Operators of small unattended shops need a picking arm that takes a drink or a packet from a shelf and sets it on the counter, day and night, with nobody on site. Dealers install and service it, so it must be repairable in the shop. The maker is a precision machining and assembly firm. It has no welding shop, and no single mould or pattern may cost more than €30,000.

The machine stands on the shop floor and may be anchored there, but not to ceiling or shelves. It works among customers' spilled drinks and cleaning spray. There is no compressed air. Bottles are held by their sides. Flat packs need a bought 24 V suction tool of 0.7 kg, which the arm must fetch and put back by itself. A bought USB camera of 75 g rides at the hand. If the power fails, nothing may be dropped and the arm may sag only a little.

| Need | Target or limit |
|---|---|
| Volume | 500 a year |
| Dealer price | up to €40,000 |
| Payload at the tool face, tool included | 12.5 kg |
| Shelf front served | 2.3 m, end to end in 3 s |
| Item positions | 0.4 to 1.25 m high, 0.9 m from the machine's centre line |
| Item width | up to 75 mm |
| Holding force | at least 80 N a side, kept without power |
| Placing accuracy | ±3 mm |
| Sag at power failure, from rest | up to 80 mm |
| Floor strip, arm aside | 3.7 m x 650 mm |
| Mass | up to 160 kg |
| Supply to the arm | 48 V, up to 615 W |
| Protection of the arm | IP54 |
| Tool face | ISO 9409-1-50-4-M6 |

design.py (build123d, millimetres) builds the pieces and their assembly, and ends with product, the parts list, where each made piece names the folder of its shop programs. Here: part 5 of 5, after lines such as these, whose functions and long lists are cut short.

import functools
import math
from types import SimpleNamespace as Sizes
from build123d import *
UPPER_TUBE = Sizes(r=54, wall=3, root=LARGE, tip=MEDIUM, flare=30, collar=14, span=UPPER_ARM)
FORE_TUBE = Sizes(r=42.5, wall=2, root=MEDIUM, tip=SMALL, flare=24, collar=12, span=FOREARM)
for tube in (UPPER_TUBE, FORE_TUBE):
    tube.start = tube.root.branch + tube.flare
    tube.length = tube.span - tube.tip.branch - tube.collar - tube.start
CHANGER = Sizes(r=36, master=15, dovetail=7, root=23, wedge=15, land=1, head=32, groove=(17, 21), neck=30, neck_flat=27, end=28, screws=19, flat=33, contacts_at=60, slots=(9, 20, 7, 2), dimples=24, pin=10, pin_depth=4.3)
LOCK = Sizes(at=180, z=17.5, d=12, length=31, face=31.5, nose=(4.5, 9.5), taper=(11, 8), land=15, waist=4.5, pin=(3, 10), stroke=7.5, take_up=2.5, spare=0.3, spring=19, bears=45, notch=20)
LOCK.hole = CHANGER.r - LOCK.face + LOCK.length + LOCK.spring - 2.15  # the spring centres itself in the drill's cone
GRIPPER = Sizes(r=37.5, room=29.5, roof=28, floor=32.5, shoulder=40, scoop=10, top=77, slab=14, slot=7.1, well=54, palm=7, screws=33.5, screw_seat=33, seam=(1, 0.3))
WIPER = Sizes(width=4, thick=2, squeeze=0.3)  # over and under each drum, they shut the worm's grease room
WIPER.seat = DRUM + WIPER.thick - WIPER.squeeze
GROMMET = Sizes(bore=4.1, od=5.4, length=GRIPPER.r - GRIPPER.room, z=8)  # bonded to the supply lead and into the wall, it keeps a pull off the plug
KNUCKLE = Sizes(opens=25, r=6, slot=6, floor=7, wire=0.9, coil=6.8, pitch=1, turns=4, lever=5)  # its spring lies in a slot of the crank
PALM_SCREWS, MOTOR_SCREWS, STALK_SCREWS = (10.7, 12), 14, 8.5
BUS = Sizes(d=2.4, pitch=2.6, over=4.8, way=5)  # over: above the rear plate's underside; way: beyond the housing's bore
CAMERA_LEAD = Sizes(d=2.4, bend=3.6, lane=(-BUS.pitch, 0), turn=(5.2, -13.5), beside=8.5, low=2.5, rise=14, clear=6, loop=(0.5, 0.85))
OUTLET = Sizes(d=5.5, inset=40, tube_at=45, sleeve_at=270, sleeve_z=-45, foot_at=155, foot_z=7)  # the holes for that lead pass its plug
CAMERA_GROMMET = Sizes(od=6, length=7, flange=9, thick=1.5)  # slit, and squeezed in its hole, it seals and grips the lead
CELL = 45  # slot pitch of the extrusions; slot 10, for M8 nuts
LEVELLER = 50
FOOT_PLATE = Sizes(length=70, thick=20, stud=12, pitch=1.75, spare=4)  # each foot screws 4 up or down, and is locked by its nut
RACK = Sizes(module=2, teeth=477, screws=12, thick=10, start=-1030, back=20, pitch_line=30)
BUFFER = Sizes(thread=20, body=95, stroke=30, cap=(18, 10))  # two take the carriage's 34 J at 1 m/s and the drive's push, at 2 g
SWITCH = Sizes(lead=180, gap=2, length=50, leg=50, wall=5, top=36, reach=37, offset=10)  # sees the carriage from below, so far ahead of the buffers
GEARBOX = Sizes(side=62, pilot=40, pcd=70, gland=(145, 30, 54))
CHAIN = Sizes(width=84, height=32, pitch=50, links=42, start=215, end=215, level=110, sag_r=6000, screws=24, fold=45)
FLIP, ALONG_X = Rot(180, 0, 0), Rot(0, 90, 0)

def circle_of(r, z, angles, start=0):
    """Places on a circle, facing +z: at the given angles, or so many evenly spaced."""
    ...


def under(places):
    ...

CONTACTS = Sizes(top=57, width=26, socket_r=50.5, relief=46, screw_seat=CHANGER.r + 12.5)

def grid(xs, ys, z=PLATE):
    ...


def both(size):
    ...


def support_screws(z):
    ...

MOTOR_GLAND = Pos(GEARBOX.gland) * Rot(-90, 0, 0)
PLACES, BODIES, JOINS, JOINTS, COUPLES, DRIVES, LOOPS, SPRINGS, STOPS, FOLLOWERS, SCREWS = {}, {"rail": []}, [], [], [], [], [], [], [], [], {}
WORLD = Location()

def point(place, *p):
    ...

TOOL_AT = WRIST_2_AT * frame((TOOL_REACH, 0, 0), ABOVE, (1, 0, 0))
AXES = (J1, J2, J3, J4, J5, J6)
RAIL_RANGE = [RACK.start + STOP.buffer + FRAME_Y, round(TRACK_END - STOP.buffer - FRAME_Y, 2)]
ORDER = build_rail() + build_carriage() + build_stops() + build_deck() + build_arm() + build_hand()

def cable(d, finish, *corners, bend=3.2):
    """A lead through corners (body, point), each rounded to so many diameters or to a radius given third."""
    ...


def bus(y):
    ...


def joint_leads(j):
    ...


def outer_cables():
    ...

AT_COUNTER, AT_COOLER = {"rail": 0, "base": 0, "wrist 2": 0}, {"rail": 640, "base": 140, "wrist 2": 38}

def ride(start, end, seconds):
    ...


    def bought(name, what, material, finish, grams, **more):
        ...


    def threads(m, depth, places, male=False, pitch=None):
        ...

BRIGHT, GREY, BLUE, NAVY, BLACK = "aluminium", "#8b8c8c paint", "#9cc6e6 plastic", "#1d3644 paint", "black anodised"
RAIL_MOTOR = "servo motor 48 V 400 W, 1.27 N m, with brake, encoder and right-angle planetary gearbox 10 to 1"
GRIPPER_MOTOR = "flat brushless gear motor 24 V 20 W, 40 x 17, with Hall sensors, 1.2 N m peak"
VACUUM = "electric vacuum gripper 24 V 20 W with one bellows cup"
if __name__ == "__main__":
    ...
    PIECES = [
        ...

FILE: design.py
        *[bought(name, f"hexagon standoff M3 x {length}, male and female, stud {stud}", "brass", "nickel", length / 5, threads=threads(3, stud, [WORLD], True) + threads(3, 7, [Pos(0, 0, length)]))
          for name, length, stud in [(f"Plate post {length}", length, 8) for length in (17, 20)] + [(f"Lid post {length}", length, 4) for length in (18, 23, 30, 35)]],
        bought("Tool socket", "M8 panel connector, eight pins, male", "brass", "nickel", 6, threads=threads(8, 7, [WORLD], True, 1) + threads(8, 5, [Pos(0, 0, 8)], True, 1)),
        bought("Angle plug", "M8 angled plug, eight pins", "TPU and brass", "black plastic", 7, threads=threads(8, 5, [FLIP], pitch=1)),
        bought("Robot contacts", "tool changer contact block, eight pins, robot side", "PA6", "dark grey plastic", 15, threads=threads(8, 5.5, [Pos(CONTACTS.socket_r, 0, 0)], True, 1)),
        bought("Tool contacts", "tool changer contact block, eight pins, tool side", "PA6", "dark grey plastic", 15, threads=threads(8, 5.5, [Pos(CONTACTS.socket_r, 0, CHANGER.end + 7.5)], True, 1)),
        *[bought(name, f"compression spring 0.8 x 8 x 28 free, 1.1 N/mm, fitted {length:g}", "spring steel", "stainless steel", 1.1)
          for name, length in (("Lock spring", LOCK.spring), ("Pressed lock spring", LOCK.spring - LOCK.stroke))],
        bought("Knuckle spring", f"torsion spring {KNUCKLE.wire} x {KNUCKLE.coil + KNUCKLE.wire:g}, {KNUCKLE.turns} coils, 1.3 N mm a degree, wound up 45 degrees as fitted", "spring steel", "steel", 0.5, flexible=True),
        bought("Wiper", f"self-adhesive felt strip {WIPER.width} x {WIPER.thick}, {2 * GRIPPER.slot} long", "felt", "black rubber", 0.04),
        bought("Lead grommet", f"sleeve grommet for a lead of 4, {GROMMET.od} x {GROMMET.length:g}", "rubber CR", "black rubber", 0.1),
        bought("Camera", "USB camera 5 V 1 W, 1080p", "ABS", "black plastic", 75),

        bought("Camera grommet", f"slit push-in sleeve grommet for a lead of {CAMERA_LEAD.d} and a hole of {OUTLET.d}, flange {CAMERA_GROMMET.flange}", "rubber CR", "black rubber", 0.3),
        bought("Camera repeater", "in-line USB 2.0 repeater 5 V 0.25 W, self-adhesive, with keyed socket and 3 m of lead", "PVC", "black plastic", 12),
        bought("Gripper motor", GRIPPER_MOTOR, "steel and copper", "steel", 120, threads=threads(3, 7, circle_of(MOTOR_SCREWS, 0, [90, 270]))), bought("Gripper motor shaft", GRIPPER_MOTOR, "steel", "steel", 4),
        bought("Vacuum gripper", VACUUM, "aluminium", "black plastic", 690, threads=threads(5, 10, under(circle_of(CHANGER.screws, CHANGER.end, 4, 45)))), bought("Suction cup", VACUUM, "silicone", "white rubber", 15),
        bought("Bottle", "drink bottle 591 ml", "PET", "#3a1c1a plastic", 640, prop=True), bought("Bottle cap", "drink bottle 591 ml", "HDPE", "red plastic", 3, prop=True),
        *[bought(f"{name} strap", f"cable tie 7.6 with eye, for a tube of {2 * tube.r:g}", "nylon", "black plastic", 4, flexible=True) for name, tube in (("Upper", UPPER_TUBE), ("Forearm", FORE_TUBE))],
        bought("Cable gland", "screened cable gland M20 x 1.5 for a tapped hole, cable 7 to 13", "brass", "nickel", 40, threads=threads(20, 7, [WORLD], True)),
        bought("Motor gland", "screened cable gland M16 x 1.5 for a tapped hole, cable 5 to 9", "brass", "nickel", 22, threads=threads(16, 6, [WORLD], True)),
        bought("Arm coupler", "circular connector M23, plug and socket, 48 V 30 A with data pair", "brass", "nickel", 160),
        bought("Coupler clip", "pipe clip 22 on a stud M6", "nylon", "black plastic", 10, threads=threads(6, 7, [WORLD], True)),
        bought("Base connector", "connector box for arm, rail motor, camera and limit switches", "aluminium", "black paint", 350),
        *[bought(name, f"cable chain 72 x 25 inside, pitch {CHAIN.pitch}, {CHAIN.links} links and two end links", "PA6", "#2b2b2e plastic", 25) for name in ("Chain link", "Chain end link")],
        bought("Rail gearmotor", RAIL_MOTOR, "aluminium and steel", "black paint", 3300, threads=threads(6, 12, under(circle_of(GEARBOX.pcd / 2, 0, 4, 45))) + threads(16, 8, [MOTOR_GLAND])),
        bought("Rail gearmotor shaft", RAIL_MOTOR, "steel", "steel", 95),
        bought("Rack", "gear rack module 2, 3 m, flat 52 x 10, drilled and tapped", "steel C45", "steel", 11620, threads=threads(4, RACK.thick, support_screws(RACK.thick))),
        bought("Low guide rail", "supported guide shaft 16, hardened, on a flanged, slotted support 40 wide and 14 high", "steel on aluminium", "bright steel", 5800),
        bought("Flanged button screw M4x12", "hexagon socket button head screw with flange, M4 x 12, ISO 7380-2", "steel", "blackened steel", 1.8, threads=threads(4, 12, [WORLD], True)),
        bought("Guide block", "open self-aligning linear ball bearing 16 in a flanged housing, 2.4 kN", "aluminium and steel", BRIGHT, 150),
        *[bought(f"Slot nut M{m}", f"T-slot nut for profile, slot 10, M{m}", "mild steel", "zinc steel", 16, threads=threads(m, 9.3, [Pos(0, 0, -2.7)])) for m in (4, 5, 8)],
        bought("Double slot nut", "T-slot nut for profile, slot 10, two M8 at 45", "mild steel", "zinc steel", 55, threads=threads(8, 9.3, grid(both(CELL / 2), [0], -2.7))),
        bought("Gusset", "die-cast gusset 88 x 88 x 88 for slot 10", "aluminium", NAVY, 380), bought("Corner bracket", "die-cast gusset 88 x 88 x 43 for slot 10", "aluminium", NAVY, 230),
        bought("Bearer gusset", "die-cast gusset 88 x 88 x 43 for slot 10, two holes a leg", "aluminium", NAVY, 230),
        bought("Levelling foot", "swivel levelling foot M12, base 80 with anchor tongue", "steel", "zinc steel", 390, threads=threads(FOOT_PLATE.stud, 28, [Pos(0, 0, LEVELLER - FOOT_PLATE.spare)], True, FOOT_PLATE.pitch)),
        bought("Buffer", f"hydraulic shock absorber M20 x 1.5, stroke {BUFFER.stroke}, 45 J", "steel", "blackened steel", 190, threads=threads(BUFFER.thread, BUFFER.body, [WORLD], True)),
        bought("Buffer nut", "lock nut M20 x 1.5, 26 across flats", "steel", "blackened steel", 18, threads=threads(BUFFER.thread, 8, [FLIP])),
        bought("Limit switch", "inductive proximity switch M8 x 50, 24 V, 4 mm on all metals", "brass", "nickel", 18, threads=threads(8, SWITCH.length, [WORLD], True, 1)),
        bought("Beam cap", "end cap 45 x 135 for slot 10 profile", "PA6", "dark grey plastic", 29),
        bought("Post cap", "end cap 45 x 45 for slot 10 profile", "PA6", "dark grey plastic", 12), bought("Eye bolt", "eye bolt DIN 580 M8", "steel", NAVY, 55, threads=threads(8, 13, [WORLD], True))]

    product = {
        "name": "Store picking robot: six-axis arm on a rail",
        "yearly": 500,
        "pieces": {name: piece for entry in PIECES for name, piece in entry.items()},
        "bodies": BODIES, "joins": JOINS, "joints": JOINTS, "loops": LOOPS, "couples": COUPLES, "springs": SPRINGS, "followers": FOLLOWERS, "drives": DRIVES,
        "stops": [{"joint": "rail", "at": RAIL_RANGE[0], "between": ["End member-1", "Buffer-1"]}, {"joint": "rail", "at": RAIL_RANGE[1], "between": ["End member-2", "Buffer-3"]}, *STOPS],
        # Stretched level, it asks 311 N m of the shoulder and 141 of the elbow. Their motors give 315 and 154 for good; the drives are rated at the gears' lower limit for a cycle's average
        "tools": [{"on": "Tool flange-1", "at": point(TOOL_AT), "payload_kg": 12.5}],
        # Supply, all from the control box (left out, with its mains inlet, batteries, fuses and earth), through the base connector and the chain:
        #   48 V, 13 A (31 A peak): arm cable, coupler, gland, then red and black leads from board to board, with the RS-485 pair beside them.
        #     Each drive board has the bridge for its motor (three-core lead and keyed plug; 28, 21 and 7.7 A), a 12 V switch for its brake solenoid (two-core lead),
        #     the motor encoder's chip, and 12 V and a serial link for the output encoder's board (orange lead). That board's processor is the second
        #     safety channel: it checks the first, and its enable line switches the 12 V of gate drivers and brake.
        #   24 V, 2 A: made on the tool board, for the gripper's board and motor by the M8 socket and the changer's contacts.
        #   48 V, 10 A (30 A peak) and 24 V, 0.5 A: the rail's servo driver in the box, by one hybrid cable to its motor, brake and encoder.
        #   24 V, 0.1 A: a lead to each limit switch.   5 V, 0.5 A: USB lead through the chain to the repeater; from there a screened, torsion-rated lead
        #     with a keyed plug 4.4 across goes through all six cable tubes to the camera.
        #   The stop buttons on the pendant and the service door slow all axes under power, let the wheels down onto their pins, and then cut both 48 V rails in the box; either channel drops the brakes.
        "cables": [*[cable(BUS.d, finish, *lead) for y, finish in ((-BUS.pitch, "red plastic"), (0, "white plastic"), (BUS.pitch, "black plastic")) for lead in bus(y)],
                   *[lead for j in AXES for lead in joint_leads(j)], *outer_cables()],
        "order": ORDER,
        "show": [{"move": {"shoulder": 35, "elbow": -15, "wrist 1": -20}, "seconds": 0.9}, *ride(AT_COUNTER, AT_COOLER, 1.6),
                 {"move": {"shoulder": 5, "elbow": 30, "wrist 1": -35, "wrist 3": 30}, "seconds": 0.9}, {"move": {"shoulder": 30, "elbow": -10, "wrist 1": -20, "wrist 3": 0}, "seconds": 0.8},
                 *ride(AT_COOLER, AT_COUNTER, 1.6), {"move": {"shoulder": 0, "elbow": 0, "wrist 1": 0}, "seconds": 0.9}, {"move": {"grip": -10}, "seconds": 0.5}],
        "stands": False, "mounted": [name for name in BODIES["rail"] if name.startswith("Levelling foot")],
        # Mass: the arm's 33.5 kg and 1.3 kg of gripper, changer and camera; 105 kg for rail, carriage and spare tool is an estimate.
        # The watts and the IP number are the arm's alone; the rail takes 400 W more, and is open
        "spec": {"grams": 139800, "volts": 48, "watts": 615, "ip": 54, "mates": [["Tool flange-1", "PCD 50"], ["Foot-1", "PCD 170"]]},
    }
